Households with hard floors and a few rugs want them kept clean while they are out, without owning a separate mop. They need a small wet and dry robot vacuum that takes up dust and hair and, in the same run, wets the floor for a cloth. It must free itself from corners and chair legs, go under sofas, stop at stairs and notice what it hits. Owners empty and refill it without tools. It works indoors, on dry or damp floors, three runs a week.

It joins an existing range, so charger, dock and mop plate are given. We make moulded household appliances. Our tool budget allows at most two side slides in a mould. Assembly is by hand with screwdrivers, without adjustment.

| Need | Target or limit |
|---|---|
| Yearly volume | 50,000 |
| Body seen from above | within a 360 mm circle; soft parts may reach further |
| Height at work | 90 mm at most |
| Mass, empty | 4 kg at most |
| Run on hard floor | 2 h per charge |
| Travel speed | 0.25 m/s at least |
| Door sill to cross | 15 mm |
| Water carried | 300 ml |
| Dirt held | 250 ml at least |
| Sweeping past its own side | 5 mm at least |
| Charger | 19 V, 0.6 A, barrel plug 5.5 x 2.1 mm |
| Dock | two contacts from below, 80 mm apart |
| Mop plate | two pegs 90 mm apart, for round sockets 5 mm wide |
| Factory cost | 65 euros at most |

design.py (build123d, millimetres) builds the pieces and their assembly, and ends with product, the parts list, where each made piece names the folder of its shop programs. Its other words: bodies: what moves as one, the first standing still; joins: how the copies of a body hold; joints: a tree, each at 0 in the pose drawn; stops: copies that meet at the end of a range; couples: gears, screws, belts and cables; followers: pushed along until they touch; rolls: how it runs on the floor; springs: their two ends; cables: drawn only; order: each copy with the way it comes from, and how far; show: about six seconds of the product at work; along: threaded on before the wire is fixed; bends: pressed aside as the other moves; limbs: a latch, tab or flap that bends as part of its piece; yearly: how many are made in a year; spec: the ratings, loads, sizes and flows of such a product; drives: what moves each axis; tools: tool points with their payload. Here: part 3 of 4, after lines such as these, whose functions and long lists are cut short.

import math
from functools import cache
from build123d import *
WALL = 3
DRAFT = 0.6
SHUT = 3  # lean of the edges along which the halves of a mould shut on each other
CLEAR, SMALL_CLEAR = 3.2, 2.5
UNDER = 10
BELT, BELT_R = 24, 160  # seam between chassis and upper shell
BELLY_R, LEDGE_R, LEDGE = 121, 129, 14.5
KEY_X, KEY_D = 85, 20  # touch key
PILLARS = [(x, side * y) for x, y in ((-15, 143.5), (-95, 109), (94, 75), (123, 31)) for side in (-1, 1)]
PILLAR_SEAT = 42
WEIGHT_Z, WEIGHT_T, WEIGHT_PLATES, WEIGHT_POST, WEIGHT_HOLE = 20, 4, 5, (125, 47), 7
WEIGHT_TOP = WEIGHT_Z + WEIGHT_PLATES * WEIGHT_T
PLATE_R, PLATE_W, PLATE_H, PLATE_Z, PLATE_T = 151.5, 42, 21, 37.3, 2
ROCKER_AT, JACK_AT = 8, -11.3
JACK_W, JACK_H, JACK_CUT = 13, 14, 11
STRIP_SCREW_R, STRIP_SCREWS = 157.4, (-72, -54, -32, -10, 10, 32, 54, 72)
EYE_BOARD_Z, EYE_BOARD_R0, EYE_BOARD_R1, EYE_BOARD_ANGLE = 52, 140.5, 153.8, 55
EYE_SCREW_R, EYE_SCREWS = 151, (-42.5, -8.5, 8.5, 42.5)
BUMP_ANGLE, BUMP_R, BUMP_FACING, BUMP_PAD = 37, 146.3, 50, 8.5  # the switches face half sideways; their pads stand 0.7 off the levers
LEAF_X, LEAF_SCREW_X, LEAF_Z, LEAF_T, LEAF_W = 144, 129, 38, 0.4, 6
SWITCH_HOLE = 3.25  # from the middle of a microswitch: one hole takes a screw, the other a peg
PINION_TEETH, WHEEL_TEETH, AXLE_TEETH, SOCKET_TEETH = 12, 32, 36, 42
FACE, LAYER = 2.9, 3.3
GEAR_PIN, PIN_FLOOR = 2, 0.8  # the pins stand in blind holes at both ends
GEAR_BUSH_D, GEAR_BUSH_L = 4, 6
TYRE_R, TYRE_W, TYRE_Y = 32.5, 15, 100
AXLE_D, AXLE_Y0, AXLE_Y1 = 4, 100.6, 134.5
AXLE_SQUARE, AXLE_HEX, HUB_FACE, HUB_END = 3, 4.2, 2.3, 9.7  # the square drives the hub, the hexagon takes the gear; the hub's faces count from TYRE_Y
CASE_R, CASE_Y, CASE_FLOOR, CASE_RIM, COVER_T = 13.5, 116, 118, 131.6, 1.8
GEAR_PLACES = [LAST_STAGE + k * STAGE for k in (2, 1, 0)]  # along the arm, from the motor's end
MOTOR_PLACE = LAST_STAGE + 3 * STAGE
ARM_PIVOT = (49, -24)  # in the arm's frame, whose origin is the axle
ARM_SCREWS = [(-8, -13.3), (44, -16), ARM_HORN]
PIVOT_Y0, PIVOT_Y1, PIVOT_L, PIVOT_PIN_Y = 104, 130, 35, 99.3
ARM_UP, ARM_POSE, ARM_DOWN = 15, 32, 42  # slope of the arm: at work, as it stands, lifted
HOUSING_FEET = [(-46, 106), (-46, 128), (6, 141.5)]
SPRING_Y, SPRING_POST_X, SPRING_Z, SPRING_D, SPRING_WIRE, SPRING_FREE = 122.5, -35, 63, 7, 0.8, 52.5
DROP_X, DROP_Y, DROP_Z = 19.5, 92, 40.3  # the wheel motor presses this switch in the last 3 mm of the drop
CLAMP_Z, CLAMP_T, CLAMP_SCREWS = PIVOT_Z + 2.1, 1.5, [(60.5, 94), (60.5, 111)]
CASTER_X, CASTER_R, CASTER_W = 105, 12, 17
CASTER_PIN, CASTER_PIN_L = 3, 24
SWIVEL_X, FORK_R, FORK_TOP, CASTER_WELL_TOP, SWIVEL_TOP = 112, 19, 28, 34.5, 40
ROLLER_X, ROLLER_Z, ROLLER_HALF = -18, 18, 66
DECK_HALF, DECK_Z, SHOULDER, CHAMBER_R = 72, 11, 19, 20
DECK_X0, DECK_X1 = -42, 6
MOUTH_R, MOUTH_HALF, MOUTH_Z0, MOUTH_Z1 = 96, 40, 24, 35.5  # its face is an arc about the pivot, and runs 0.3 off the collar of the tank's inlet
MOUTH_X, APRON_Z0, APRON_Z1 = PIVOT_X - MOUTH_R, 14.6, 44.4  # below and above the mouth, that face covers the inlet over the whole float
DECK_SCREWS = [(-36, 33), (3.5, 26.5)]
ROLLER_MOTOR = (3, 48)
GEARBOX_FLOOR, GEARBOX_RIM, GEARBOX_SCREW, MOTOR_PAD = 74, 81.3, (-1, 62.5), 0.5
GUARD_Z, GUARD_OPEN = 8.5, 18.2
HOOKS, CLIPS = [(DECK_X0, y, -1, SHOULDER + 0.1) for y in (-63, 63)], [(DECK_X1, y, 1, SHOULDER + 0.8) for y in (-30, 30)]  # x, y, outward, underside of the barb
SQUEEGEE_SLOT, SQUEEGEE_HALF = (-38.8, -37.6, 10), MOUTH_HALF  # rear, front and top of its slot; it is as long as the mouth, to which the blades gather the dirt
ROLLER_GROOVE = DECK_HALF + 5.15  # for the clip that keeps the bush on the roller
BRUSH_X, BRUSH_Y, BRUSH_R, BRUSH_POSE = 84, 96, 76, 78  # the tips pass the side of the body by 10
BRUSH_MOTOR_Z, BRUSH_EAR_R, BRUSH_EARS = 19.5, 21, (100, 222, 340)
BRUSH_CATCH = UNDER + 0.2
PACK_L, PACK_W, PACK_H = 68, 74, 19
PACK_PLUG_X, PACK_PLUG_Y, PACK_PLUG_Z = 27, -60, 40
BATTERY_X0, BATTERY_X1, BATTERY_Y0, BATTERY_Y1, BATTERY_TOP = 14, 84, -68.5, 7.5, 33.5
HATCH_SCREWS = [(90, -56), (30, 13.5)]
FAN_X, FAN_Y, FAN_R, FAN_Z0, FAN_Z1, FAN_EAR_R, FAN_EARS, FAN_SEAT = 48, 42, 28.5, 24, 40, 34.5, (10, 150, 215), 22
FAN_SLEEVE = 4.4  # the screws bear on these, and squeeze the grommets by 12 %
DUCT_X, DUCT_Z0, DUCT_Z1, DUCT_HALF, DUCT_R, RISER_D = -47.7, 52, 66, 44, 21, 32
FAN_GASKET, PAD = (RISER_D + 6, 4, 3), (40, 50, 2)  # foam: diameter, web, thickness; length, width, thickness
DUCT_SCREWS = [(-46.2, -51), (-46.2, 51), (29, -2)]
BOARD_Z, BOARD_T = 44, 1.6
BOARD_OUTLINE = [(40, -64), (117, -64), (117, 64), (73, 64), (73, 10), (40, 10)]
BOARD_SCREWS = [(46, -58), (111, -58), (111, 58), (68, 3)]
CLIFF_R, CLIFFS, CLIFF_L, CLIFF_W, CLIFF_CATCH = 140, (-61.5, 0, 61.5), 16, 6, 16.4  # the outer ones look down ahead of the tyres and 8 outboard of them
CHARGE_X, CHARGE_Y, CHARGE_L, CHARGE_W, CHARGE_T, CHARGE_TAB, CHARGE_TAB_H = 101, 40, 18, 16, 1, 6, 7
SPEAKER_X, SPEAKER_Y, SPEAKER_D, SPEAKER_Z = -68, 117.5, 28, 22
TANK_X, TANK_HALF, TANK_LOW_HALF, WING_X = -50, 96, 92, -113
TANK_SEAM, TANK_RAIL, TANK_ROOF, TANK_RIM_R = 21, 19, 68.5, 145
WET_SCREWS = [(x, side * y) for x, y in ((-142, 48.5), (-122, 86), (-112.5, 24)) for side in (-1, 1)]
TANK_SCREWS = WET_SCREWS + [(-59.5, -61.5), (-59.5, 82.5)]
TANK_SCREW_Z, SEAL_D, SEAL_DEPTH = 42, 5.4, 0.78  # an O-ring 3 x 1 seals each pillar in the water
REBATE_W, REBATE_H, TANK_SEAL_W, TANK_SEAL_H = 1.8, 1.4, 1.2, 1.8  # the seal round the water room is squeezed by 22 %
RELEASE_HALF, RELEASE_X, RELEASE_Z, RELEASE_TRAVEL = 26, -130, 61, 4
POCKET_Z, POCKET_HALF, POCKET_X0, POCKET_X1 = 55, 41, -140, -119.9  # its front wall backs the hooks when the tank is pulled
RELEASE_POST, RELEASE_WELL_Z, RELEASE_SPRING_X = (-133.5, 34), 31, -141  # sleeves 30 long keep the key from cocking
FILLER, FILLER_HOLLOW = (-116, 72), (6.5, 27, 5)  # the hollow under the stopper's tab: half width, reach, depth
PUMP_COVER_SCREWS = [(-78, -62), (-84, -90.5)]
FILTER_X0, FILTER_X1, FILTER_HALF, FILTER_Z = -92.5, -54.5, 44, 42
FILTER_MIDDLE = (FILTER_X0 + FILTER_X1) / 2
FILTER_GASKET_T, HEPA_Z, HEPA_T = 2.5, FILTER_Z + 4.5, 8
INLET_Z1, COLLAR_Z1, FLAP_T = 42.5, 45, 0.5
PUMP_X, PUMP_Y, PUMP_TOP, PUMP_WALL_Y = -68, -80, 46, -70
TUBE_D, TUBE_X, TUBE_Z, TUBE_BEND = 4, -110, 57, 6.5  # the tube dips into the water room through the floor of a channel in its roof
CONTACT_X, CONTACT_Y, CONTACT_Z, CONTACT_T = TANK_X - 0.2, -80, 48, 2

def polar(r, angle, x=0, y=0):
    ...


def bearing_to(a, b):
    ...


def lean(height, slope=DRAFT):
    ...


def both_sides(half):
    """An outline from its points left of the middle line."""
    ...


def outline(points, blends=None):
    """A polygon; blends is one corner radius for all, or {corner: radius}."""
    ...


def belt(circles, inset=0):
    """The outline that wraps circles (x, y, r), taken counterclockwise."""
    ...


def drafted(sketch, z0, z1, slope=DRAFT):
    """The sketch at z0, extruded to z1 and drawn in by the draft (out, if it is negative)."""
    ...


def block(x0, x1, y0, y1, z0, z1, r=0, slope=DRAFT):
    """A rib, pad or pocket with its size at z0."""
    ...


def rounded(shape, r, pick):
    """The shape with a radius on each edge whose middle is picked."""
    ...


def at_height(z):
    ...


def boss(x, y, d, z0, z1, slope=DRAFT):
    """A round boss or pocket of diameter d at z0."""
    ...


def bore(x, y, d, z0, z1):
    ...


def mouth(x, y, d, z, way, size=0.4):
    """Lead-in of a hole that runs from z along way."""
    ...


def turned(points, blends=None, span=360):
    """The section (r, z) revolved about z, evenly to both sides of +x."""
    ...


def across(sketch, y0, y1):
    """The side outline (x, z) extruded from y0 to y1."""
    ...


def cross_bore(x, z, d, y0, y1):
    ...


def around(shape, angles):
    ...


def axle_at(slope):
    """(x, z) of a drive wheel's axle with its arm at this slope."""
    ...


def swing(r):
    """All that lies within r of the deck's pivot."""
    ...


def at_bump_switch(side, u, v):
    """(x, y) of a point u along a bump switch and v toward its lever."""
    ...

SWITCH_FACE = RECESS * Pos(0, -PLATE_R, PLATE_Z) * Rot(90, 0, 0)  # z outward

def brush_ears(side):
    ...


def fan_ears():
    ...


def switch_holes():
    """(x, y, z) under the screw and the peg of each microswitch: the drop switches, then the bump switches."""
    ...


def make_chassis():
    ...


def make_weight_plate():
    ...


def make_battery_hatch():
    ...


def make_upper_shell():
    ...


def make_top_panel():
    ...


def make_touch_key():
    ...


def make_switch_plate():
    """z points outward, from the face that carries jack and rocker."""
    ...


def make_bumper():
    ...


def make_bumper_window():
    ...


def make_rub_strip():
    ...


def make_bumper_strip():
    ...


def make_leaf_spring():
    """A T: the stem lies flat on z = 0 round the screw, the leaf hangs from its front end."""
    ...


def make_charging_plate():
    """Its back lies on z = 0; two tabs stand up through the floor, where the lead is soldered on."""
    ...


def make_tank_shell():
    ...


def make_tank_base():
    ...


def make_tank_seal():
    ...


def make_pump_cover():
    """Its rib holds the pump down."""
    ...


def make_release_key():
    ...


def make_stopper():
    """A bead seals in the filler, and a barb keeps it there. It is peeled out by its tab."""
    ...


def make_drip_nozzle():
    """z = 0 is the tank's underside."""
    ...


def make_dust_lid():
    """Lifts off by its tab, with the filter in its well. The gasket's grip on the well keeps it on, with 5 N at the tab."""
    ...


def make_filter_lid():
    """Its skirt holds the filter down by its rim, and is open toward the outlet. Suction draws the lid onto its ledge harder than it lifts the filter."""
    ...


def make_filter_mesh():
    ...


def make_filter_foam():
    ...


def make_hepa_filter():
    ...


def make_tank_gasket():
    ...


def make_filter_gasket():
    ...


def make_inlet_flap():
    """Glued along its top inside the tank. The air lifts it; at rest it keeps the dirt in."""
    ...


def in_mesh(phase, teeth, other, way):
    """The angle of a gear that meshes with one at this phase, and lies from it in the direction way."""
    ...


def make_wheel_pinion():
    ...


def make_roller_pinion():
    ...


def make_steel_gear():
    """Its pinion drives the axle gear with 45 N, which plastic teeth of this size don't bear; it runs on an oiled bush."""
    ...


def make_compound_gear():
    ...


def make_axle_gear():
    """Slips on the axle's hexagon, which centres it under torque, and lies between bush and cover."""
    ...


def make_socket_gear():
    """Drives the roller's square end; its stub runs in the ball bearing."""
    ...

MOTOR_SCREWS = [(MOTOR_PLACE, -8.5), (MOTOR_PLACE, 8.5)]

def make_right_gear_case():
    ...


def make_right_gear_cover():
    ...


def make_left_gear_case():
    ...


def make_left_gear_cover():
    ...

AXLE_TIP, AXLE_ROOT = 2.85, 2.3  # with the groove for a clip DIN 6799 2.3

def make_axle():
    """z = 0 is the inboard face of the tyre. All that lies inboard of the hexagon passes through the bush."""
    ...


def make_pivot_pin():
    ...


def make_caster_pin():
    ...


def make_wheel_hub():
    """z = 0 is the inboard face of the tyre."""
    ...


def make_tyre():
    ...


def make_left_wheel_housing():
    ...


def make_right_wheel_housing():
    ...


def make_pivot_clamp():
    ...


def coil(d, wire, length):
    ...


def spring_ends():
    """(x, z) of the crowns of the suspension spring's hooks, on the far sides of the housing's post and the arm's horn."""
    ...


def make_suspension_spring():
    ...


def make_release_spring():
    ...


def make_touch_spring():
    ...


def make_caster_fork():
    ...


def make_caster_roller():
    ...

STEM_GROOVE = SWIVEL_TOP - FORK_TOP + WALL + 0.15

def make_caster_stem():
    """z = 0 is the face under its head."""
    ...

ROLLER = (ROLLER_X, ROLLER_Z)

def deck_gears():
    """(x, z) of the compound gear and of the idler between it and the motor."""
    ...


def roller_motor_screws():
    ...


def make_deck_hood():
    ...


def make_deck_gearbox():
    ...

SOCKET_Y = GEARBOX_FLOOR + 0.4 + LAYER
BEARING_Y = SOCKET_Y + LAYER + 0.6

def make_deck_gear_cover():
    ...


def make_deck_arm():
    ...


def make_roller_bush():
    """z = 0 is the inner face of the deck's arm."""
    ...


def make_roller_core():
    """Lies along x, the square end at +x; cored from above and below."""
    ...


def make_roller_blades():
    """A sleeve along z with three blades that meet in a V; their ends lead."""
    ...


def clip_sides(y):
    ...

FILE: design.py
def clip_windows():
    side = lambda h: [(0.1, 0), (-1.5, 0), (-1.5 - lean(h, SHUT), -h), (0.1 + lean(h, 1), -h)]
    return [across(outline([(x + way * u, z + v) for u, v in side(z - GUARD_Z + 1)]), y - 6, y + 6) & clip_sides(y) for x, y, way, z in HOOKS + CLIPS]


def guard_window():
    return block(ROLLER_X - GUARD_OPEN, ROLLER_X + GUARD_OPEN, -ROLLER_HALF - 1.5, ROLLER_HALF + 1.5, GUARD_Z, DECK_Z, 2, 0)


def guard_ramp(side):
    return across(outline(side), -50, 50) & block(-60, 0, -MOUTH_HALF, MOUTH_HALF, DECK_Z, 30, 0, SHUT)


def guard_clips(places, side):
    """The side outline (outward, over the barb's underside) at each of these places."""
    return [across(outline([(x + way * u, z + v) for u, v in side]), y - 6, y + 6) & clip_sides(y) for x, y, way, z in places]


@cache
def make_roller_guard():
    """It hangs on two square hooks at the rear. Two clips in front hold by ramps with 13 N each, and let go in turn when a finger pulls on the guard's free end."""
    rear, (slot0, slot1, slot_top) = ROLLER_X - GUARD_OPEN, SQUEEGEE_SLOT
    ramp = [(rear, DECK_Z), (MOUTH_X + 1.9, MOUTH_Z0), (MOUTH_X - 1, MOUTH_Z0), (MOUTH_X - 1, APRON_Z0), (MOUTH_X + 1.6, APRON_Z0), (MOUTH_X + 1.7, 18.5), (MOUTH_X + 2.8, 18.5), (rear - 4, DECK_Z)]
    with BuildPart() as guard:
        back = both_sides([(DECK_X0 - 2.2, 56.5), (DECK_X0 + 0.5, 56.5), (DECK_X0 + 0.5, MOUTH_HALF), (rear - 4, MOUTH_HALF)])
        plan = [(DECK_X1 + 2.2, -DECK_HALF + 0.3), (DECK_X1 + 2.2, DECK_HALF + 5), (DECK_X0 - 2.2, DECK_HALF + 5), *back, (DECK_X0 - 2.2, -DECK_HALF + 0.3)]
        add(drafted(outline(plan), DECK_Z, GUARD_Z, 0))
        chamfer(guard.edges().filter_by(Axis.Y).group_by(Axis.X)[-1].sort_by(Axis.Z)[0], 1.5)
        add(guard_ramp(ramp) & swing(MOUTH_R))
        add(guard_clips(HOOKS + CLIPS, [(0.1, -10), (1.8, -10), (1.45, 2.4), (0.4, 2.4), (-0.85, 0.4), (-0.85, 0), (0.1, 0)]))
        add(block(ROLLER_X - 4.2, ROLLER_X + 4.2, DECK_HALF + 0.5, DECK_HALF + 3.5, DECK_Z, ROLLER_Z - 4.55, slope=0))  # holds the bush
        add([guard_window(), *clip_windows(), block(slot0, slot1, -SQUEEGEE_HALF - 0.2, SQUEEGEE_HALF + 0.2, GUARD_Z, slot_top, slope=0)], mode=Mode.SUBTRACT)
        add(guard_clips(CLIPS, [(-0.85, 0), (0.6, -1.45), (0.6, 0)]))
    return guard.part


def squeegee_section():
    """(x, z): a tongue in the guard's slot, and a blade that slopes forward to the floor, 1.4 off the roller."""
    (slot0, slot1, top), edge = SQUEEGEE_SLOT, ROLLER_X - GUARD_OPEN
    return [(slot0, top), (slot0, GUARD_Z), (edge + 4.6, 0), (edge + 5.3, 0.6), (edge, GUARD_Z), (slot1, GUARD_Z), (slot1, top)]


@cache
def make_squeegee():
    with BuildPart() as lip:
        extrude(outline(squeegee_section()), SQUEEGEE_HALF, both=True)
    return lip.part


# Side brushes

@cache
def make_brush_hub():
    with BuildPart() as hub:
        add(turned([(0, UNDER - 1.5), (6, UNDER - 1.5), (10.5, UNDER - 0.5), (10.5, UNDER + 2), (4.2, UNDER + 2), (4, LEDGE - 0.3), (0, LEDGE - 0.3)], {1: 5}))
        add(around(block(8, 17, -2.6, 2.6, UNDER - 0.5, UNDER + 2, 1.2, 0), (0, 180)))
        add([block(-x, x, -2.05, 2.05, UNDER - 2, top, slope=0) for x, top in ((2.05, LEDGE), (2.8, BRUSH_CATCH))], mode=Mode.SUBTRACT)  # square, and ledges for the shaft's barbs
        add(around(bore(14, 0, 2.66, UNDER - 1, UNDER + 3), (0, 180)), mode=Mode.SUBTRACT)
    return hub.part


@cache
def make_brush_tuft():
    """Nylon bristles crimped in a ferrule, which stands on z from the hub's underside; their tips press on the floor."""
    drop = UNDER - 1.5
    with BuildPart() as tuft:
        add(bore(0, 0, 2.6, -1.5, 2.4))
        for a in (-4.5, -1.5, 1.5, 4.5):
            way = Vector(*polar(BRUSH_R - 14, a), -drop)
            add(Solid.make_cylinder(0.45, way.length, Plane((0, a / 6, -0.7), z_dir=way)))
    return tuft.part


# Air duct

def duct_plan(t):
    """From the tank's outlet, past the roller motor, to the fan's inlet."""
    r, knee, shoulder = DUCT_R - t, (-14 - 0.6 * t, -24 + 0.8 * t), (-40, DUCT_HALF - t)
    touch = lambda p, way: polar(r, bearing_to((FAN_X, FAN_Y), p) + way * math.degrees(math.acos(r / math.dist((FAN_X, FAN_Y), p))), FAN_X, FAN_Y)
    with BuildSketch() as plan:
        add(outline([(DUCT_X - 3 * (t > 0), -DUCT_HALF + t), (-32 - 0.4 * t, -DUCT_HALF + t), knee, touch(knee, 1), (FAN_X, FAN_Y), touch(shoulder, -1), shoulder, (DUCT_X - 3 * (t > 0), DUCT_HALF - t)]))
        with Locations((FAN_X, FAN_Y)):
            Circle(r)
    return plan.sketch


def duct_room():
    return rounded(drafted(duct_plan(2.5), DUCT_Z0 + 2.5, DUCT_Z1 + 1, -DRAFT), 1.3, at_height(DUCT_Z0 + 2.5))


def duct_ears(z0, z1):
    return [drafted(belt([(x, y, 2.9 if x < 0 else 3.6), (x + 2 * (x < 0), math.copysign(DUCT_HALF - 1, y) if x < 0 else 9, 2.9 if x < 0 else 3.6)]), z0, z1, 0) for x, y in DUCT_SCREWS]


@cache
def make_air_duct():
    with BuildPart() as duct:
        add([drafted(duct_plan(0), DUCT_Z0, DUCT_Z1), *duct_ears(DUCT_Z0, DUCT_Z0 + WALL), boss(FAN_X, FAN_Y, RISER_D + 4.4, DUCT_Z0 + 1, FAN_Z1 + 2)])
        fillet(duct.edges().filter_by(GeomType.CIRCLE).filter_by(lambda e: e.arc_center == Vector(FAN_X, FAN_Y, DUCT_Z0)).sort_by(SortBy.RADIUS)[0], 1.2)
        add([duct_room(), boss(FAN_X, FAN_Y, RISER_D, DUCT_Z0 + 3, FAN_Z1), *(bore(x, y, CLEAR, DUCT_Z0, DUCT_Z0 + 3) for x, y in DUCT_SCREWS)], mode=Mode.SUBTRACT)
    return duct.part


@cache
def make_duct_cover():
    with BuildPart() as cover:
        add(drafted(duct_plan(0), DUCT_Z1, DUCT_Z1 + 2.5, 0))
        with BuildSketch(Plane.XY.offset(DUCT_Z1)):  # tongue
            add(duct_plan(2.55))
            add(duct_plan(3.75), mode=Mode.SUBTRACT)
            with Locations((DUCT_X, 0)):
                Rectangle(10, 100, mode=Mode.SUBTRACT)
        extrude(amount=-1.5)
    return cover.part


@cache
def make_fan_gasket():
    return coil(*FAN_GASKET)


@cache
def make_battery_pad():
    with BuildPart() as pad:
        with BuildSketch():
            RectangleRounded(*PAD[:2], 3)
        extrude(amount=PAD[2])
    return pad.part


# Circuit boards

@cache
def make_main_board():
    with BuildPart() as board:
        with BuildSketch():
            add(outline(BOARD_OUTLINE, 2))
            with Locations(*BOARD_SCREWS):
                Circle(CLEAR / 2, mode=Mode.SUBTRACT)
        extrude(amount=BOARD_T, dir=(0, 0, 1))
    return board.part


@cache
def make_sensor_strip():
    with BuildPart() as strip:
        add(turned([(EYE_BOARD_R0, 0), (EYE_BOARD_R1, 0), (EYE_BOARD_R1, BOARD_T), (EYE_BOARD_R0, BOARD_T)], span=2 * EYE_BOARD_ANGLE))
        add(around(bore(EYE_SCREW_R, 0, SMALL_CLEAR, 0, BOARD_T), EYE_SCREWS), mode=Mode.SUBTRACT)
    return strip.part


# Bought parts

def pan_screw(d, length, head, height, point):
    with BuildPart() as screw:
        add(turned([(0, -length), (point[0] / 2, -length), (d / 2, point[1] - length), (d / 2, 0), (head / 2, 0), (head / 2, 0.55 * height), (0.32 * head, height), (0, height)]))
        with Locations((0, 0, height)):
            for a in (0, 90):
                Box(0.5 * head, 0.12 * head, height, rotation=(0, 0, a), mode=Mode.SUBTRACT)
    return screw.part


@cache
def make_screw():
    return pan_screw(2.9, 9.5, 5.5, 2.4, (0.6, 2.3))


@cache
def make_fan_screw():
    return pan_screw(2.9, 13, 5.5, 2.4, (0.6, 2.3))


@cache
def make_small_screw():
    return pan_screw(2.2, 6.5, 4.2, 1.8, (0.4, 1.8))


@cache
def make_long_screw():
    return pan_screw(2.2, 16, 4.2, 1.8, (0.4, 1.8))


@cache
def make_flush_screw():
    with BuildPart() as screw:
        add(turned([(0, -6.5), (0.2, -6.5), (1.1, -4.7), (1.1, -1.1), (2.2, 0), (0, 0)]))
        for a in (0, 90):
            Box(2, 0.5, 1.6, rotation=(0, 0, a), mode=Mode.SUBTRACT)
    return screw.part


@cache
def make_switch_screw():
    return pan_screw(2, 10, 3.8, 1.66, (0.4, 1.6))


@cache
def make_wheel_motor_screw():
    return pan_screw(2, 4, 4, 1.6, (1.5, 0.25))


@cache
def make_roller_motor_screw():
    return pan_screw(2.5, 5, 5, 2.1, (1.9, 0.3))


def dowel(d, length):
    with BuildPart() as pin:
        Cylinder(d / 2, length, align=(Align.CENTER, Align.CENTER, Align.MIN))
        chamfer(pin.edges().filter_by(GeomType.CIRCLE), d / 10)
    return pin.part


@cache
def make_gear_pin():
    return dowel(GEAR_PIN, 16)


@cache
def make_deck_pin():
    return dowel(GEAR_PIN, 10)


@cache
def make_washer():
    return coil(7, 1.9, 0.5)


@cache
def make_large_washer():
    return coil(11, 3.65, 0.8)

@cache
def make_pillar_seal():
    with BuildPart() as ring:
        Torus(2, 0.5)
    return ring.part


def sintered_bush(shaft, d, length):
    with BuildPart() as bush:
        add(coil(d, (d - shaft) / 2 - 0.02, length))
        chamfer(bush.edges().filter_by(GeomType.CIRCLE), 0.2)
    return bush.part


@cache
def make_axle_bush():
    return sintered_bush(AXLE_D, 8, 8)


@cache
def make_gear_bush():
    return sintered_bush(GEAR_PIN, GEAR_BUSH_D + 0.02, GEAR_BUSH_L)


@cache
def make_bearing_inner():
    return coil(5.6, 0.8, 4)


@cache
def make_bearing_outer():
    return coil(9, 1.65, 4)


def e_clip(groove, d):
    throat = 0.4 * groove
    with BuildPart() as clip:
        with BuildSketch():
            Circle(d / 2)
            Circle(groove / 2, mode=Mode.SUBTRACT)
            Polygon(*both_sides([(0, throat), (1, throat), (4, throat + 0.9)]), align=None, mode=Mode.SUBTRACT)
        extrude(amount=0.6)
    return clip.part


@cache
def make_e_clip():
    return e_clip(3.2, 7)


@cache
def make_axle_clip():
    return e_clip(AXLE_ROOT, 6)


def motor_can(d, length, nose, nose_h, shaft, thread, pitch):
    """The front lies on z = 0, the shaft points to +z, the screws lie along x."""
    with BuildPart() as can:
        add(turned([(0, -length), (d / 2 - 0.5, -length), (d / 2 - 0.5, 4 - length), (d / 2, 4 - length), (d / 2, 0), (nose / 2, 0), (nose / 2, nose_h), (0, nose_h)], {4: 0.9}))
        add([block(x - 0.2, x + 0.2, -1.3, 1.3, -length, -length - 4, slope=0) for x in (-0.36 * d, 0.36 * d)])  # terminals
        add([bore(0, 0, shaft + 0.04, -length, nose_h), *(bore(x, 0, thread, 0, -3) for x in (-pitch, pitch))], mode=Mode.SUBTRACT)
    return can.part


WHEEL_MOTOR_L, ROLLER_MOTOR_L = 30.8, 37.8


@cache
def make_wheel_motor():
    return motor_can(24.4, WHEEL_MOTOR_L, 6, 1.7, 2, 2, 8.5)


@cache
def make_wheel_motor_shaft():
    with BuildPart() as shaft:
        add([bore(0, 0, 2, -WHEEL_MOTOR_L - 7, 6), bore(0, 0, 11, -WHEEL_MOTOR_L - 7, -WHEEL_MOTOR_L - 4.5)])  # with the encoder's magnet disc
    return shaft.part


@cache
def make_wheel_encoder():
    z = -WHEEL_MOTOR_L
    with BuildPart() as encoder:
        add([bore(0, 0, 22, z, z - 2), block(-2, 2, 6.2, 7.8, z - 2, z - 6.5, slope=0), block(-6, 6, -9.5, -6.2, z - 2, z - 7, slope=0)])  # board, Hall sensor, socket
        add([bore(0, 0, 4, z, z - 2), *(block(x - 0.2, x + 0.2, -1.3, 1.3, z, z - 4, slope=0) for x in (-0.36 * 24.4, 0.36 * 24.4))], mode=Mode.SUBTRACT)
    return encoder.part


@cache
def make_roller_motor():
    return motor_can(27.7, ROLLER_MOTOR_L, 10, 2, 2.3, 2.5, 8)


@cache
def make_roller_motor_shaft():
    with BuildPart() as shaft:
        add(bore(0, 0, 2.3, -ROLLER_MOTOR_L, 7))
    return shaft.part


def brush_motor_case(side):
    """z = 0 is the gearbox's underside."""
    with BuildPart() as case:
        add(turned([(0, 0), (17.5, 0), (17.5, 11), (16, 11), (16, 27), (0, 27)], {4: 0.5}))
        add([drafted(belt([(*polar(BRUSH_EAR_R, side * a), 3.2), (*polar(14, side * a), 3.4)]), 5, 7, 0) for a in BRUSH_EARS])
        add([bore(0, 0, 6.1, 0, 9), *(bore(*polar(BRUSH_EAR_R, side * a), CLEAR, 0, 9) for a in BRUSH_EARS)], mode=Mode.SUBTRACT)
    return case.part


@cache
def make_left_brush_motor():
    return brush_motor_case(1)


@cache
def make_right_brush_motor():
    return brush_motor_case(-1)


@cache
def make_brush_motor_cap():
    with BuildPart() as cap:
        add([bore(0, 0, 32, 27, 29.5), bore(0, 0, 8, 29.5, 30.5), *(block(x - 0.2, x + 0.2, -1.2, 1.2, 29.5, 32.5, slope=0) for x in (-11, 11))])
    return cap.part


@cache
def make_brush_shaft():
    """Its square end is slit, and its barbs let go of the brush at a pull of 30 N."""
    collar, catch = LEDGE - 0.3 - BRUSH_MOTOR_Z, BRUSH_CATCH - BRUSH_MOTOR_Z
    half = [(2, 0), (2, catch), (2.4, catch - 0.4), (1.9, catch - 1.5)]
    with BuildPart() as shaft:
        add([bore(0, 0, 6, collar, 8.9), across(outline(half + [(-x, z) for x, z in reversed(half)]), -2, 2)])
        add(block(-1, 1, -3, 3, catch - 2, collar, slope=0), mode=Mode.SUBTRACT)
    return shaft.part


@cache
def make_fan_housing():
    """Drawn about its own axis, at its height in the body; it blows toward +x."""
    with BuildPart() as housing:
        add([bore(0, 0, 2 * FAN_R, FAN_Z0, FAN_Z1), block(0, 32, 11, FAN_R, FAN_Z0, FAN_Z1, slope=0), bore(0, 0, 30, FAN_Z0 - 8, FAN_Z0)])
        add([drafted(belt([(*polar(FAN_EAR_R, a), 4.6), (*polar(FAN_R - 3, a), 4.8)]), FAN_Z0, FAN_Z0 + 2, 0) for a in FAN_EARS])
        add([bore(0, 0, 2 * FAN_R - 3, FAN_Z0 + 1.5, FAN_Z1 - 1.5), block(0, 33, 12.5, FAN_R - 1.5, FAN_Z0 + 1.5, FAN_Z1 - 1.5, slope=0), bore(0, 0, 27, FAN_Z0 + 2, FAN_Z1),
             bore(0, 0, 3.05, FAN_Z0 - 6, FAN_Z1), *(bore(*polar(FAN_EAR_R, a), 5.6, FAN_Z0, FAN_Z1) for a in FAN_EARS)], mode=Mode.SUBTRACT)
    return housing.part


@cache
def make_impeller():
    with BuildPart() as impeller:
        add([bore(0, 0, 48, FAN_Z0 + 2.2, FAN_Z0 + 3.4), bore(0, 0, 3, FAN_Z0 - 5.9, FAN_Z0 + 3), boss(0, 0, 12, FAN_Z0 + 3, FAN_Z0 + 8, 30)])
        add(around(drafted(outline([(11, 0), (11.6, 0.9), (21.5, -9.4), (20.9, -10.3)]), FAN_Z0 + 3, FAN_Z1 - 2.2, 0), range(0, 360, 40)))
    return impeller.part


@cache
def make_fan_grommet():
    with BuildPart() as grommet:
        add(turned([(2, 0), (4, 0), (4, 2), (2.8, 2), (2.8, 4), (4, 4), (4, 5), (2, 5)]))
    return grommet.part


@cache
def make_fan_sleeve():
    return coil(4, 0.45, FAN_SLEEVE)


@cache
def make_battery():
    """Four 18650 cells side by side in a sleeve, with their protection board and a JST VH socket."""
    r = PACK_H / 2
    with BuildPart() as pack:
        with BuildSketch(Plane.YZ):
            with GridLocations((PACK_W - PACK_H) / 3, 0, 4, 1):
                Circle(r)
            Rectangle(PACK_W - PACK_H, PACK_H - 3)
        extrude(amount=PACK_L / 2, both=True)
        x, y = PACK_PLUG_X - (BATTERY_X0 + BATTERY_X1) / 2, PACK_PLUG_Y - (BATTERY_Y0 + BATTERY_Y1) / 2
        add(block(x - 6, x + 6, y - 4, y + 4, 0, PACK_PLUG_Z - UNDER - WALL - r, slope=0))
    return pack.part


ROCKER_SWITCH_L = 21  # rim length, in front of the panel
ROCKER_SWITCH_W = 15  # rim width
ROCKER_SWITCH_RIM = 2  # rim thickness
ROCKER_SWITCH_CUT_L = 19.2  # cut-out length
ROCKER_SWITCH_CUT_W = 13  # cut-out width
ROCKER_SWITCH_PANEL_MIN = 0.8  # thinnest panel
ROCKER_SWITCH_PANEL_MAX = 2.5  # thickest panel
ROCKER_SWITCH_DEPTH = 12.5  # body depth behind the panel's front, without the tabs
ROCKER_SWITCH_TILT = 10  # tilt of the rocker to either side
ROCKER_SWITCH_TAB_W = 4.8  # width of the push-on tabs
ROCKER_SWITCH_TAB_L = 7.5  # length of the tabs
ROCKER_SWITCH_TABS = [[0, 0], [7, 0]]  # tabs' places, x and y


def make_rocker_switch_housing():
    with BuildPart() as housing:
        with Locations((0, 0, ROCKER_SWITCH_RIM / 2)):
            Box(ROCKER_SWITCH_L, ROCKER_SWITCH_W, ROCKER_SWITCH_RIM)
        fillet(housing.edges().filter_by(Axis.Z), 1)
        chamfer(housing.faces().sort_by(Axis.Z)[-1].edges(), 0.5)
        with Locations((0, 0, -ROCKER_SWITCH_DEPTH / 2)):
            Box(ROCKER_SWITCH_CUT_L - 0.3, ROCKER_SWITCH_CUT_W - 0.3, ROCKER_SWITCH_DEPTH)
        with BuildSketch(Plane.XZ):  # snap wedges at both ends; their slopes take every panel thickness
            end = ROCKER_SWITCH_CUT_L / 2 - 0.2
            Polygon((end, -ROCKER_SWITCH_PANEL_MIN), (end + 0.75, -ROCKER_SWITCH_PANEL_MAX - 0.4), (end, -ROCKER_SWITCH_DEPTH * 0.65), align=None)
            mirror(about=Plane.YZ)
        extrude(amount=ROCKER_SWITCH_CUT_W * 0.22, both=True)
        with Locations((0, 0, -2.5 - ROCKER_SWITCH_L / 10)):  # well for the rocker
            Box(ROCKER_SWITCH_CUT_L - 2.3, ROCKER_SWITCH_CUT_W - 1.7, ROCKER_SWITCH_L, align=(Align.CENTER, Align.CENTER, Align.MIN), mode=Mode.SUBTRACT)
        with Locations(Location((0, 0, ROCKER_SWITCH_RIM / 2), (90, 0, 0))):
            Cylinder(0.65, ROCKER_SWITCH_CUT_W - 0.8, mode=Mode.SUBTRACT)  # the rocker's pivots snap in here
        with Locations(*[(x, y, -ROCKER_SWITCH_DEPTH - ROCKER_SWITCH_TAB_L / 2) for x, y in ROCKER_SWITCH_TABS]):
            Box(0.8, ROCKER_SWITCH_TAB_W, ROCKER_SWITCH_TAB_L)
        with Locations(*[Location((x, y, -ROCKER_SWITCH_DEPTH - ROCKER_SWITCH_TAB_L * 0.6), (0, 90, 0)) for x, y in ROCKER_SWITCH_TABS]):
            Cylinder(ROCKER_SWITCH_TAB_W / 7, 2, mode=Mode.SUBTRACT)
    return housing.part


def make_rocker_switch_rocker():
    r, slope = ROCKER_SWITCH_CUT_L / 2 - 1.3, math.tan(math.radians(ROCKER_SWITCH_TILT))
    top = ROCKER_SWITCH_RIM / 2 + 0.3  # height of the V's bottom above the pivot
    with BuildPart() as level:
        with BuildSketch(Plane.XZ):
            Circle(r)
            Polygon((0, top), (r, top + r * slope), (r, -2), (-r, -2), (-r, top + r * slope), align=None, mode=Mode.INTERSECT)
        extrude(amount=ROCKER_SWITCH_CUT_W / 2 - 1, both=True)
        with Locations(Location((0, 0, 0), (90, 0, 0))):
            Cylinder(0.6, ROCKER_SWITCH_CUT_W - 0.9)
        with BuildSketch(Plane(Location((0.55 * r, 0, top + 0.55 * r * slope), (0, -ROCKER_SWITCH_TILT, 0)))):
            Rectangle(r * 0.4, 0.6)  # I: on
        extrude(amount=-0.2, mode=Mode.SUBTRACT)
        with BuildSketch(Plane(Location((-0.55 * r, 0, top + 0.55 * r * slope), (0, ROCKER_SWITCH_TILT, 0)))):
            Circle(r * 0.2)  # O: off
            Circle(r * 0.2 - 0.5, mode=Mode.SUBTRACT)
        extrude(amount=-0.2, mode=Mode.SUBTRACT)
    with BuildPart() as rocker:
        with Locations(Location((0, 0, ROCKER_SWITCH_RIM / 2), (0, -ROCKER_SWITCH_TILT, 0))):
            add(level.part)
    return rocker.part


@cache
def make_jack():
    """Takes a barrel plug 5.5 x 2.1."""
    end = JACK_CUT / 2 - 0.15
    with BuildPart() as jack:
        add([block(-JACK_W / 2, JACK_W / 2, -JACK_H / 2, JACK_H / 2, 0, 1.5, 0.8, 0), block(-end, end, -end, end, 0, -11, slope=0), *(block(x - 0.2, x + 0.2, -1.2, 1.2, -11, -15, slope=0) for x in (-3, 3))])
        add([across(outline([(way * end, -PLATE_T), (way * (end + 0.7), -PLATE_T - 0.2), (way * end, -7)]), -2.5, 2.5) for way in (-1, 1)])
        add([bore(0, 0, 6.2, 2, -8.5), mouth(0, 0, 6.2, 1.5, -1)], mode=Mode.SUBTRACT)
    return jack.part


@cache
def make_jack_pin():
    with BuildPart() as pin:
        add(turned([(0, -8.5), (1, -8.5), (1, 0.3), (0, 0.3)], {2: 0.8}))
    return pin.part


SWITCH_HINGE, SWITCH_T, SWITCH_LIFT = (-5.4, 5.3), 5.8, 12.5


@cache
def make_microswitch():
    """Lies with a broad side on z = 0, midway between its holes; the lever is at +y."""
    with BuildPart() as case:
        add([block(-6.4, 6.4, -1.5, 5, 0, SWITCH_T, 0.4, 0), *(block(x - 0.25, x + 0.25, -5, -1.5, 2.3, 3.5, slope=0) for x in (-5.08, 0, 5.08))])
        add([*(bore(x, 0, 2.1, 0, SWITCH_T) for x in (-SWITCH_HOLE, SWITCH_HOLE)), block(-2.75, -0.25, 2.2, 5, 2.05, 3.75, slope=0), bore(*SWITCH_HINGE, 1.3, 1.2, 4.6)], mode=Mode.SUBTRACT)
    return case.part


@cache
def make_switch_lever():
    with BuildPart() as lever:
        add([bore(*SWITCH_HINGE, 1.2, 1.3, 4.5), block(0, 10.8, -0.15, 0.15, 1.3, 4.5, slope=0).moved(Pos(*SWITCH_HINGE) * Rot(0, 0, SWITCH_LIFT)), cross_bore(-1.5, SWITCH_T / 2, 1.6, 4, 6.06)])
    return lever.part


@cache
def make_cliff_sensor():
    """Looks down from z = 0 through two lenses."""
    side, end, catch = CLIFF_W / 2 - 0.05, CLIFF_L / 2 - 0.05, CLIFF_CATCH - LEDGE - 0.6
    with BuildPart() as sensor:
        add([block(-side, side, -end, end, 0, 4, slope=0), block(-4, 4, -9.5, 9.5, 4, 7, 0.8, 0)])
        add(around(across(outline([(end, 0), (end + 0.5, catch), (end, catch)]), -1.5, 1.5), (90, -90)))  # catches
        add([bore(0, y, 4, 0, 1) for y in (-4, 4)], mode=Mode.SUBTRACT)
    return sensor.part


@cache
def make_speaker():
    """Faces down from z = 0."""
    with BuildPart() as speaker:
        add(turned([(0, 1.6), (SPEAKER_D / 2 - 2, 0.5), (SPEAKER_D / 2 - 2, 0), (SPEAKER_D / 2, 0), (SPEAKER_D / 2, 2), (11, 2.6), (6.75, 2.6), (6.75, 5), (0, 5)]))
    return speaker.part


@cache
def make_pump():
    """Stands on its outlet; the inlet points to -x."""
    with BuildPart() as pump:
        add([block(-7, 7, -7, 7, 14, 28, 2, 0), bore(0, 0, 3, UNDER + 0.5, 14), Solid.make_cylinder(1.2, 6, Plane((-7, 0, TANK_SEAM), z_dir=(-1, 0, 0)))])
        add([bore(0, 0, 15.5, 28, PUMP_TOP) & block(-9, 9, -6, 6, 28, PUMP_TOP, slope=0), *(block(x - 0.2, x + 0.2, -1, 1, PUMP_TOP, PUMP_TOP + 3, slope=0) for x in (-5, 5))])
        add([bore(0, 0, 1.6, UNDER, TANK_SEAM + 0.8), Solid.make_cylinder(0.7, 14, Plane((0, 0, TANK_SEAM), z_dir=(-1, 0, 0)))], mode=Mode.SUBTRACT)
    return pump.part


@cache
def make_water_tube():
    """From the pump's inlet over the divider to the floor of the water room."""
    riser, top = TUBE_X + 2 * TUBE_BEND + 1, TUBE_Z + TUBE_BEND
    with BuildPart() as tube:
        with BuildLine(Plane.XZ) as way:
            FilletPolyline((PUMP_X - 7.5, TANK_SEAM), (riser, TANK_SEAM), (riser, top), (TUBE_X, top), (TUBE_X, UNDER + WALL + 1.5), radius=TUBE_BEND)
        with BuildSketch(Plane(way.line @ 0, z_dir=way.line % 0)):
            Circle(TUBE_D / 2)
            Circle(1.15, mode=Mode.SUBTRACT)
        sweep()
    return tube.part


@cache
def make_contact_pads():
    """Two plated pads; x = 0 is their face."""
    with BuildPart() as pads:
        add([block(-CONTACT_T, 0, -6, 6, -3, 3, slope=0), *(block(-6, -CONTACT_T, y - 0.4, y + 0.4, -0.4, 0.4, slope=0) for y in (-3, 3))])
    return pads.part


@cache
def make_spring_contacts():
    with BuildPart() as contacts:
        add([block(1, 4.4, -5.9, 5.9, -3, 3, slope=0), *(block(x0, x1, -8, 8, -3, 3, slope=0) for x0, x1 in ((0.6, 1.2), (4.2, 5.4))), *(Solid.make_cylinder(0.75, 8, Plane((0, y, 0), z_dir=(1, 0, 0))) for y in (-3, 3))])
    return contacts.part


# Places

AXLE = axle_at(ARM_POSE)
PITCH = math.degrees(math.asin((TYRE_R - CASTER_R) / math.dist(AXLE, (CASTER_X, CASTER_R))) - math.atan2(AXLE[1] - CASTER_R, CASTER_X - AXLE[0]))
STANCE = Pos(CASTER_X, 0, CASTER_R) * Rot(0, PITCH, 0) * Pos(-CASTER_X, 0, -CASTER_R)
FLIP = Rot(180, 0, 0)
RIGHT, LEFT = -1, 1
SIDES = (RIGHT, LEFT)
SIDEWAYS = STANCE * Rot(90, 0, 0)  # x forward, y up, z to the right
ARM = SIDEWAYS * Pos(*AXLE) * Rot(0, 0, ARM_POSE)
DECK_GEAR, DECK_IDLER = deck_gears()


def at(x, y, z, angle=0):
    return STANCE * Pos(x, y, z) * Rot(0, 0, angle)


def radial(r, angle, z, more=0):
    return at(*polar(r, angle), z, angle + more)


def in_arm(side, u, v, y, angle=0):
    """A place in the gear case of that side, with z outboard."""
    return ARM * Pos(u, v, -side * y) * (FLIP if side == LEFT else Pos()) * Rot(0, 0, angle)


def in_deck(point, y, angle=0):
    return SIDEWAYS * Pos(*point, y) * Rot(0, 0, angle)


def wheel_phases():
    """Angles of the three compound gears, from the motor's end, and of the pinion."""
    phases = [in_mesh(0, AXLE_TEETH, PINION_TEETH, 0)]
    for _ in range(3):
        phases.append(in_mesh(phases[-1], WHEEL_TEETH, PINION_TEETH, 0))
    return phases[2::-1], phases[3]


GEAR_PHASES, PINION_PHASE = wheel_phases()
ROLLER_PHASE = 90 + PITCH  # one blade points up
DECK_GEAR_PHASE = in_mesh(ROLLER_PHASE + 45, SOCKET_TEETH, PINION_TEETH, bearing_to(ROLLER, DECK_GEAR))
IDLER_PHASE = in_mesh(DECK_GEAR_PHASE, WHEEL_TEETH, WHEEL_TEETH, bearing_to(DECK_GEAR, DECK_IDLER))
ROLLER_PINION_PHASE = in_mesh(IDLER_PHASE, WHEEL_TEETH, PINION_TEETH, bearing_to(DECK_IDLER, ROLLER_MOTOR))
ROLLER_MOTOR_PLACE = in_deck(ROLLER_MOTOR, DECK_HALF, bearing_to(ROLLER_MOTOR, DECK_IDLER) + 90)
ROCKER_PLACE = STANCE * SWITCH_FACE * Pos(ROCKER_AT, 0) * Rot(0, 0, 180)
JACK_PLACE = STANCE * SWITCH_FACE * Pos(JACK_AT, 1)
TANK_FACE = STANCE * Pos(TANK_X, 0, TANK_SEAM) * Rot(0, -DRAFT, 0) * Location(Plane.YZ)
BATTERY_MIDDLE = ((BATTERY_X0 + BATTERY_X1) / 2, (BATTERY_Y0 + BATTERY_Y1) / 2)
CONTACT_PLACE = at(CONTACT_X, CONTACT_Y, CONTACT_Z)
BUMP_SWITCHES = [at(*at_bump_switch(RIGHT, 0, 0), BELT + SWITCH_T, 90 - BUMP_FACING) * FLIP, at(*at_bump_switch(LEFT, 0, 0), BELT, BUMP_FACING - 90)]
DROP_SWITCHES = [at(DROP_X, -DROP_Y, DROP_Z + SWITCH_T, 90) * FLIP, at(DROP_X, DROP_Y, DROP_Z, -90)]
SWITCHES = DROP_SWITCHES + BUMP_SWITCHES
WEIGHTS = [place for z in range(WEIGHT_Z, WEIGHT_TOP, WEIGHT_T) for place in (at(0, 0, z + WEIGHT_T) * FLIP, at(0, 0, z))]
FLAP_PLACE = TANK_FACE * Pos(0, 0, -WALL - FLAP_T)
BRUSHES = [at(BRUSH_X, side * BRUSH_Y, 0, BRUSH_POSE) for side in SIDES]


def spring_place(side):
    (x, z), _, slope = spring_ends()
    return at(x, side * SPRING_Y, z) * Rot(0, 90 - slope, 0)


# Screws by their use: the places of their heads
SCREWS = {
    "Shell screw": [at(x, y, PILLAR_SEAT) * FLIP for x, y in PILLARS],
    "Housing screw": [at(x, side * y, BELT + WALL) for side in SIDES for x, y in HOUSING_FEET],
    "Clamp screw": [at(x, side * y, CLAMP_Z + CLAMP_T) for side in SIDES for x, y in CLAMP_SCREWS],
    "Brush motor screw": [at(x, y, BRUSH_MOTOR_Z + 7) for side in SIDES for x, y in brush_ears(side)],
    "Duct screw": [at(x, y, DUCT_Z0 + WALL) for x, y in DUCT_SCREWS],
    "Board screw": [at(x, y, BOARD_Z + BOARD_T) for x, y in BOARD_SCREWS],
    "Weight screw": [at(WEIGHT_POST[0], side * WEIGHT_POST[1], WEIGHT_TOP + 0.8) for side in SIDES],
    "Hatch screw": [at(x, y, UNDER + WALL) * FLIP for x, y in HATCH_SCREWS],
    "Tank screw": [at(x, y, TANK_SCREW_Z) * FLIP for x, y in TANK_SCREWS],
    "Release screw": [at(RELEASE_POST[0], side * RELEASE_POST[1], RELEASE_Z + 4.5) for side in SIDES]}
SMALL_SCREWS = {
    "Cover screw": [in_arm(side, u, v, CASE_RIM + COVER_T) for side in SIDES for u, v in ARM_SCREWS],
    "Deck screw": [in_deck(GEARBOX_SCREW, GEARBOX_RIM + COVER_T), *(in_deck(p, -GEARBOX_FLOOR) * FLIP for p in DECK_SCREWS)],
    "Strip screw": [radial(STRIP_SCREW_R, a, BELT - 2) * FLIP for a in STRIP_SCREWS],
    "Sensor screw": [radial(EYE_SCREW_R, a, EYE_BOARD_Z) * FLIP for a in EYE_SCREWS],
    "Leaf screw": [at(LEAF_SCREW_X, 0, LEAF_Z + LEAF_T)]}


if __name__ == "__main__":
    assembly = Compound(children=[
        STANCE * make_chassis(),  # Chassis-1
        STANCE * make_upper_shell(),  # Upper shell-1
        STANCE * make_top_panel(),  # Top panel-1
        at(KEY_X, 0, 0) * make_touch_key(),  # Touch key-1
        at(KEY_X, 0, BOARD_Z + BOARD_T) * make_touch_spring(),  # Touch spring-1
        STANCE * SWITCH_FACE * make_switch_plate(),  # Switch plate-1
        ROCKER_PLACE * make_rocker_switch_housing(),  # Rocker housing-1
        ROCKER_PLACE * make_rocker_switch_rocker(),  # Rocker-1
        JACK_PLACE * make_jack(),  # Charging jack-1
        JACK_PLACE * make_jack_pin(),  # Jack pin-1
        STANCE * make_bumper(),  # Bumper-1
        STANCE * make_bumper_window(),  # Bumper window-1
        STANCE * make_rub_strip(),  # Rub strip-1
        STANCE * make_bumper_strip(),  # Bumper strip-1
        at(0, 0, EYE_BOARD_Z) * make_sensor_strip(),  # Sensor strip-1
        at(LEAF_SCREW_X, 0, LEAF_Z) * make_leaf_spring(),  # Leaf spring-1
        *[place * make_microswitch() for place in SWITCHES],  # Microswitch
        *[place * make_switch_lever() for place in SWITCHES],  # Switch lever
        *[at(x, y, z + SWITCH_T) * make_switch_screw() for (x, y, z), _ in switch_holes()],  # Switch screw
        *[radial(CLIFF_R, a, LEDGE + 0.5) * make_cliff_sensor() for a in CLIFFS],  # Cliff sensor
        *[at(CHARGE_X, side * CHARGE_Y, UNDER) * make_charging_plate() for side in SIDES],  # Charging plate
        *[place * make_weight_plate() for place in WEIGHTS],  # Weight plate
        *[at(WEIGHT_POST[0], side * WEIGHT_POST[1], WEIGHT_TOP) * make_large_washer() for side in SIDES],  # Weight washer
        at(SPEAKER_X, SPEAKER_Y, SPEAKER_Z) * make_speaker(),  # Loudspeaker-1
        at(0, 0, BOARD_Z) * make_main_board(),  # Main board-1
        at(*BATTERY_MIDDLE, UNDER + WALL + PACK_H / 2) * make_battery(),  # Battery-1
        at(BATTERY_MIDDLE[0] + 5, BATTERY_MIDDLE[1], BATTERY_TOP - 2) * make_battery_pad(),  # Battery pad-1
        STANCE * make_battery_hatch(),  # Battery hatch-1
        ARM * make_right_gear_case(),  # Right gear case-1
        ARM * make_right_gear_cover(),  # Right gear cover-1
        ARM * make_left_gear_case(),  # Left gear case-1
        ARM * make_left_gear_cover(),  # Left gear cover-1
        STANCE * make_right_wheel_housing(),  # Right wheel housing-1
        STANCE * make_left_wheel_housing(),  # Left wheel housing-1
        *[in_arm(side, MOTOR_PLACE, 0, CASE_Y, 90) * make_wheel_motor() for side in SIDES],  # Wheel motor
        *[in_arm(side, MOTOR_PLACE, 0, CASE_Y) * make_wheel_motor_shaft() for side in SIDES],  # Wheel motor shaft
        *[in_arm(side, MOTOR_PLACE, 0, CASE_Y, 90) * make_wheel_encoder() for side in SIDES],  # Wheel encoder
        *[in_arm(side, u, v, CASE_FLOOR) * make_wheel_motor_screw() for side in SIDES for u, v in MOTOR_SCREWS],  # Wheel motor screw
        *[in_arm(side, MOTOR_PLACE, 0, CASE_FLOOR + 0.2, PINION_PHASE) * make_wheel_pinion() for side in SIDES],  # Wheel pinion
        *[in_arm(side, u, 0, CASE_FLOOR + 0.2 + k * LAYER, GEAR_PHASES[k]) * make_compound_gear() for side in SIDES for k, u in enumerate(GEAR_PLACES[:2])],  # Compound gear
        *[in_arm(side, GEAR_PLACES[2], 0, CASE_FLOOR + 0.2 + 2 * LAYER, GEAR_PHASES[2]) * make_steel_gear() for side in SIDES],  # Steel gear
        *[in_arm(side, GEAR_PLACES[2], 0, CASE_FLOOR + 0.2 + 3 * LAYER - GEAR_BUSH_L / 2) * make_gear_bush() for side in SIDES],  # Gear bush
        *[in_arm(side, u, 0, CASE_Y + PIN_FLOOR) * make_gear_pin() for side in SIDES for u in GEAR_PLACES],  # Gear pin
        *[in_arm(side, 0, 0, CASE_FLOOR + 0.2 + 3 * LAYER) * make_axle_gear() for side in SIDES],  # Axle gear
        *[in_arm(side, 0, 0, TYRE_Y) * make_axle() for side in SIDES],  # Axle
        *[in_arm(side, 0, 0, TYRE_Y + HUB_FACE - 0.65) * make_axle_clip() for side in SIDES],  # Axle clip
        *[in_arm(side, 0, 0, CASE_FLOOR - 8) * make_axle_bush() for side in SIDES],  # Axle bush
        *[in_arm(side, 0, 0, TYRE_Y) * make_wheel_hub() for side in SIDES],  # Wheel hub
        *[in_arm(side, 0, 0, TYRE_Y) * make_tyre() for side in SIDES],  # Tyre
        *[in_arm(side, *ARM_PIVOT, PIVOT_PIN_Y) * make_pivot_pin() for side in SIDES],  # Pivot pin
        at(0, 0, CLAMP_Z + CLAMP_T) * FLIP * make_pivot_clamp(),  # Pivot clamp-1
        at(0, 0, CLAMP_Z) * make_pivot_clamp(),  # Pivot clamp-2
        *[spring_place(side) * make_suspension_spring() for side in SIDES],  # Suspension spring
        at(SWIVEL_X, 0, 0) * make_caster_fork(),  # Caster fork-1
        at(SWIVEL_X, 0, FORK_TOP - WALL) * make_caster_stem(),  # Caster stem-1
        at(SWIVEL_X, 0, FORK_TOP - WALL + STEM_GROOVE) * make_e_clip(),  # Caster clip-1
        in_deck((CASTER_X, CASTER_R), 0) * make_caster_roller(),  # Caster roller-1
        in_deck((CASTER_X, CASTER_R), -CASTER_PIN_L / 2) * make_caster_pin(),  # Caster pin-1
        STANCE * make_deck_hood(),  # Deck hood-1
        SIDEWAYS * make_deck_gearbox(),  # Deck gearbox-1
        SIDEWAYS * make_deck_gear_cover(),  # Deck gear cover-1
        SIDEWAYS * make_deck_arm(),  # Deck arm-1
        ROLLER_MOTOR_PLACE * make_roller_motor(),  # Roller motor-1
        ROLLER_MOTOR_PLACE * make_roller_motor_shaft(),  # Roller motor shaft-1
        *[in_deck(p, GEARBOX_FLOOR + MOTOR_PAD) * make_roller_motor_screw() for p in roller_motor_screws()],  # Roller motor screw
        in_deck(ROLLER_MOTOR, GEARBOX_FLOOR + 0.4, ROLLER_PINION_PHASE) * make_roller_pinion(),  # Roller pinion-1
        in_deck(DECK_IDLER, GEARBOX_FLOOR + 0.4, IDLER_PHASE) * make_compound_gear(),  # Compound gear-5
        in_deck(DECK_GEAR, GEARBOX_FLOOR + 0.4, DECK_GEAR_PHASE) * make_compound_gear(),  # Compound gear-6
        *[in_deck(p, DECK_HALF + PIN_FLOOR) * make_deck_pin() for p in (DECK_IDLER, DECK_GEAR)],  # Deck pin
        in_deck(ROLLER, SOCKET_Y, ROLLER_PHASE + 45) * make_socket_gear(),  # Socket gear-1
        in_deck(ROLLER, BEARING_Y) * make_bearing_inner(),  # Bearing inner ring-1
        in_deck(ROLLER, BEARING_Y) * make_bearing_outer(),  # Bearing outer ring-1
        *[in_deck(p, GEARBOX_RIM + COVER_T) * make_long_screw() for p in DECK_SCREWS],  # Gearbox screw
        in_deck(ROLLER, 0, ROLLER_PHASE - 90) * Rot(0, -90, 0) * make_roller_core(),  # Roller core-1
        in_deck(ROLLER, 0, ROLLER_PHASE) * make_roller_blades(),  # Roller blades-1
        in_deck(ROLLER, -DECK_HALF) * FLIP * make_roller_bush(),  # Roller bush-1
        in_deck(ROLLER, -ROLLER_GROOVE - 0.65) * make_e_clip(),  # Roller clip-1
        STANCE * make_roller_guard(),  # Roller guard-1
        SIDEWAYS * make_squeegee(),  # Squeegee-1
        at(BRUSH_X, -BRUSH_Y, BRUSH_MOTOR_Z) * make_right_brush_motor(),  # Right brush motor-1
        at(BRUSH_X, BRUSH_Y, BRUSH_MOTOR_Z) * make_left_brush_motor(),  # Left brush motor-1
        *[at(BRUSH_X, side * BRUSH_Y, BRUSH_MOTOR_Z) * make_brush_motor_cap() for side in SIDES],  # Brush motor cap
        *[place * Pos(0, 0, BRUSH_MOTOR_Z) * make_brush_shaft() for place in BRUSHES],  # Brush shaft
        *[place * make_brush_hub() for place in BRUSHES],  # Brush hub
        *[place * Rot(0, 0, a) * Pos(14, 0, UNDER - 0.5) * make_brush_tuft() for place in BRUSHES for a in (0, 180)],  # Brush tuft
        at(FAN_X, FAN_Y, 0) * make_fan_housing(),  # Fan housing-1
        at(FAN_X, FAN_Y, 0) * make_impeller(),  # Impeller-1
        *[at(x, y, FAN_SEAT) * make_fan_grommet() for x, y in fan_ears()],  # Fan grommet
        *[at(x, y, FAN_SEAT) * make_fan_sleeve() for x, y in fan_ears()],  # Fan sleeve
        at(FAN_X, FAN_Y, FAN_Z1) * make_fan_gasket(),  # Fan gasket-1
        STANCE * make_air_duct(),  # Air duct-1
        STANCE * make_duct_cover(),  # Duct cover-1
        CONTACT_PLACE * make_spring_contacts(),  # Spring contacts-1
        STANCE * make_tank_shell(),  # Tank shell-1
        STANCE * make_tank_base(),  # Tank base-1
        at(0, 0, TANK_SEAM + (REBATE_H - TANK_SEAL_H) / 2) * make_tank_seal(),  # Tank seal-1
        STANCE * make_release_key(),  # Release key-1
        at(RELEASE_SPRING_X, 0, POCKET_Z) * make_release_spring(),  # Release spring-1
        *[at(RELEASE_POST[0], side * RELEASE_POST[1], RELEASE_Z + 4) * make_washer() for side in SIDES],  # Release washer
        at(*FILLER, TANK_ROOF - 1.5) * make_stopper(),  # Stopper-1
        at(PUMP_X, PUMP_Y, 0) * make_pump(),  # Water pump-1
        at(0, PUMP_Y, 0) * make_water_tube(),  # Water tube-1
        at(PUMP_X, PUMP_Y, UNDER) * make_drip_nozzle(),  # Drip nozzle-1
        CONTACT_PLACE * make_contact_pads(),  # Contact pads-1

        TANK_FACE * make_tank_gasket(),  # Tank gasket-1
        TANK_FACE * Pos(0, 0, -WALL - FILTER_GASKET_T) * make_filter_gasket(),  # Filter gasket-1
        *[at(x, y, TANK_SCREW_Z + WALL - SEAL_DEPTH / 2) * make_pillar_seal() for x, y in WET_SCREWS],  # Pillar seal
        FLAP_PLACE * make_inlet_flap(),  # Inlet flap-1
        STANCE * make_pump_cover(),  # Pump cover-1
        *[at(x, y, TANK_ROOF) * make_flush_screw() for x, y in PUMP_COVER_SCREWS],  # Pump cover screw
        STANCE * make_dust_lid(),  # Dust lid-1
        STANCE * make_filter_lid(),  # Filter lid-1
        at(FILTER_MIDDLE, 0, FILTER_Z + 2) * make_filter_mesh(),  # Filter mesh-1
        at(FILTER_MIDDLE, 0, FILTER_Z + 2.5) * make_filter_foam(),  # Filter foam-1
        at(FILTER_MIDDLE, 0, HEPA_Z) * make_hepa_filter(),  # HEPA filter-1
        *[place * make_screw() for place in SCREWS["Shell screw"]],  # Shell screw
        *[place * make_screw() for place in SCREWS["Housing screw"]],  # Housing screw
        *[place * make_screw() for place in SCREWS["Clamp screw"]],  # Clamp screw
        *[place * make_screw() for place in SCREWS["Brush motor screw"]],  # Brush motor screw
        *[at(x, y, FAN_SEAT + FAN_SLEEVE) * make_fan_screw() for x, y in fan_ears()],  # Fan screw
        *[place * make_screw() for place in SCREWS["Duct screw"]],  # Duct screw
        *[place * make_screw() for place in SCREWS["Board screw"]],  # Board screw
        *[place * make_screw() for place in SCREWS["Weight screw"]],  # Weight screw
        *[place * make_screw() for place in SCREWS["Hatch screw"]],  # Hatch screw
        *[place * make_screw() for place in SCREWS["Tank screw"]],  # Tank screw
        *[place * make_screw() for place in SCREWS["Release screw"]],  # Release screw
        *[place * make_small_screw() for place in SMALL_SCREWS["Cover screw"]],  # Cover screw
        *[place * make_small_screw() for place in SMALL_SCREWS["Deck screw"]],  # Deck screw
        *[place * make_small_screw() for place in SMALL_SCREWS["Strip screw"]],  # Strip screw
        *[place * make_small_screw() for place in SMALL_SCREWS["Sensor screw"]],  # Sensor screw
        *[place * make_small_screw() for place in SMALL_SCREWS["Leaf screw"]],  # Leaf screw
    ])


# The product

def spot(place, x=0, y=0, z=0):
    return [round(v, 3) for v in (place * Pos(x, y, z)).position]


def way(place, x, y, z):
    return [round(v, 6) for v in (place * Pos(x, y, z)).position - place.position]


def copies(name, *numbers):
    return [f"{name}-{n}" for n in numbers or range(1, len({**SCREWS, **SMALL_SCREWS}[name]) + 1)]


def ones(*names):
    return [f"{name}-1" for name in names]


def made(name, material, finish, **more):
    return {name: {"folder": name.lower().replace(" ", "_"), "material": material, "finish": finish, **more}}


def bought(name, unit, material, finish, grams, **more):
    return {name: {"bought": unit, "material": material, "finish": finish, "grams": grams, **more}}


def front_threads(d, pitch, x):
    return [{"male": False, "d": d, "pitch": pitch, "from": [s * x, 0, 0], "to": [s * x, 0, -3]} for s in (-1, 1)]


def hinge(name, on, moves, place, axis, **more):
    return {"name": name, "type": "hinge", "on": on, "moves": moves, "at": spot(place), "axis": axis, **more}


def put(names, come=None, travel=60):
    return {"put": [names] if isinstance(names, str) else names, **({"from": come, "travel": travel} if come else {})}


def geared(follows, drive, teeth, driver_teeth, between):
    return {"follows": follows, "drive": drive, "ratio": -driver_teeth / teeth, "between": between}


UP, DOWN, AHEAD, ASTERN = (way(STANCE, *v) for v in ((0, 0, 1), (0, 0, -1), (1, 0, 0), (-1, 0, 0)))
PORT, STARBOARD, INTO_PLATE = [0, 1, 0], [0, -1, 0], way(JACK_PLACE, 0, 0, 1)
BLACK, DARK, WHITE, TINTED = "#1b1b1d plastic", "#2b2b2e plastic", "#ecebe4 plastic", "#6c7290 clear plastic"
WHEEL_MOTOR = "brushed DC motor 370, 12 V, 5600 rpm, 0.4 A, knurled shaft 2 x 6, with Hall encoder"
ROLLER_DRIVE = "brushed DC motor 385, 12 V, 9500 rpm, 0.8 A, knurled shaft 2.3 x 7"
BRUSH_DRIVE = "side brush gear motor 12 V, 50:1, 150 rpm, 0.12 A"
BLOWER = "brushless fan motor with suction blower, 14.4 V 12 W, 15000 rpm, with speed signal and sleeved grommets"
ROCKER = "rectangular rocker switch 21 x 15, cut-out 19.2 x 13, 1-pole, 6 A"
JACK = "DC barrel socket 5.5 x 2.1, snap-in, 24 V 2 A"
MICROSWITCH = "subminiature microswitch with lever, 13 x 6, 3 A"
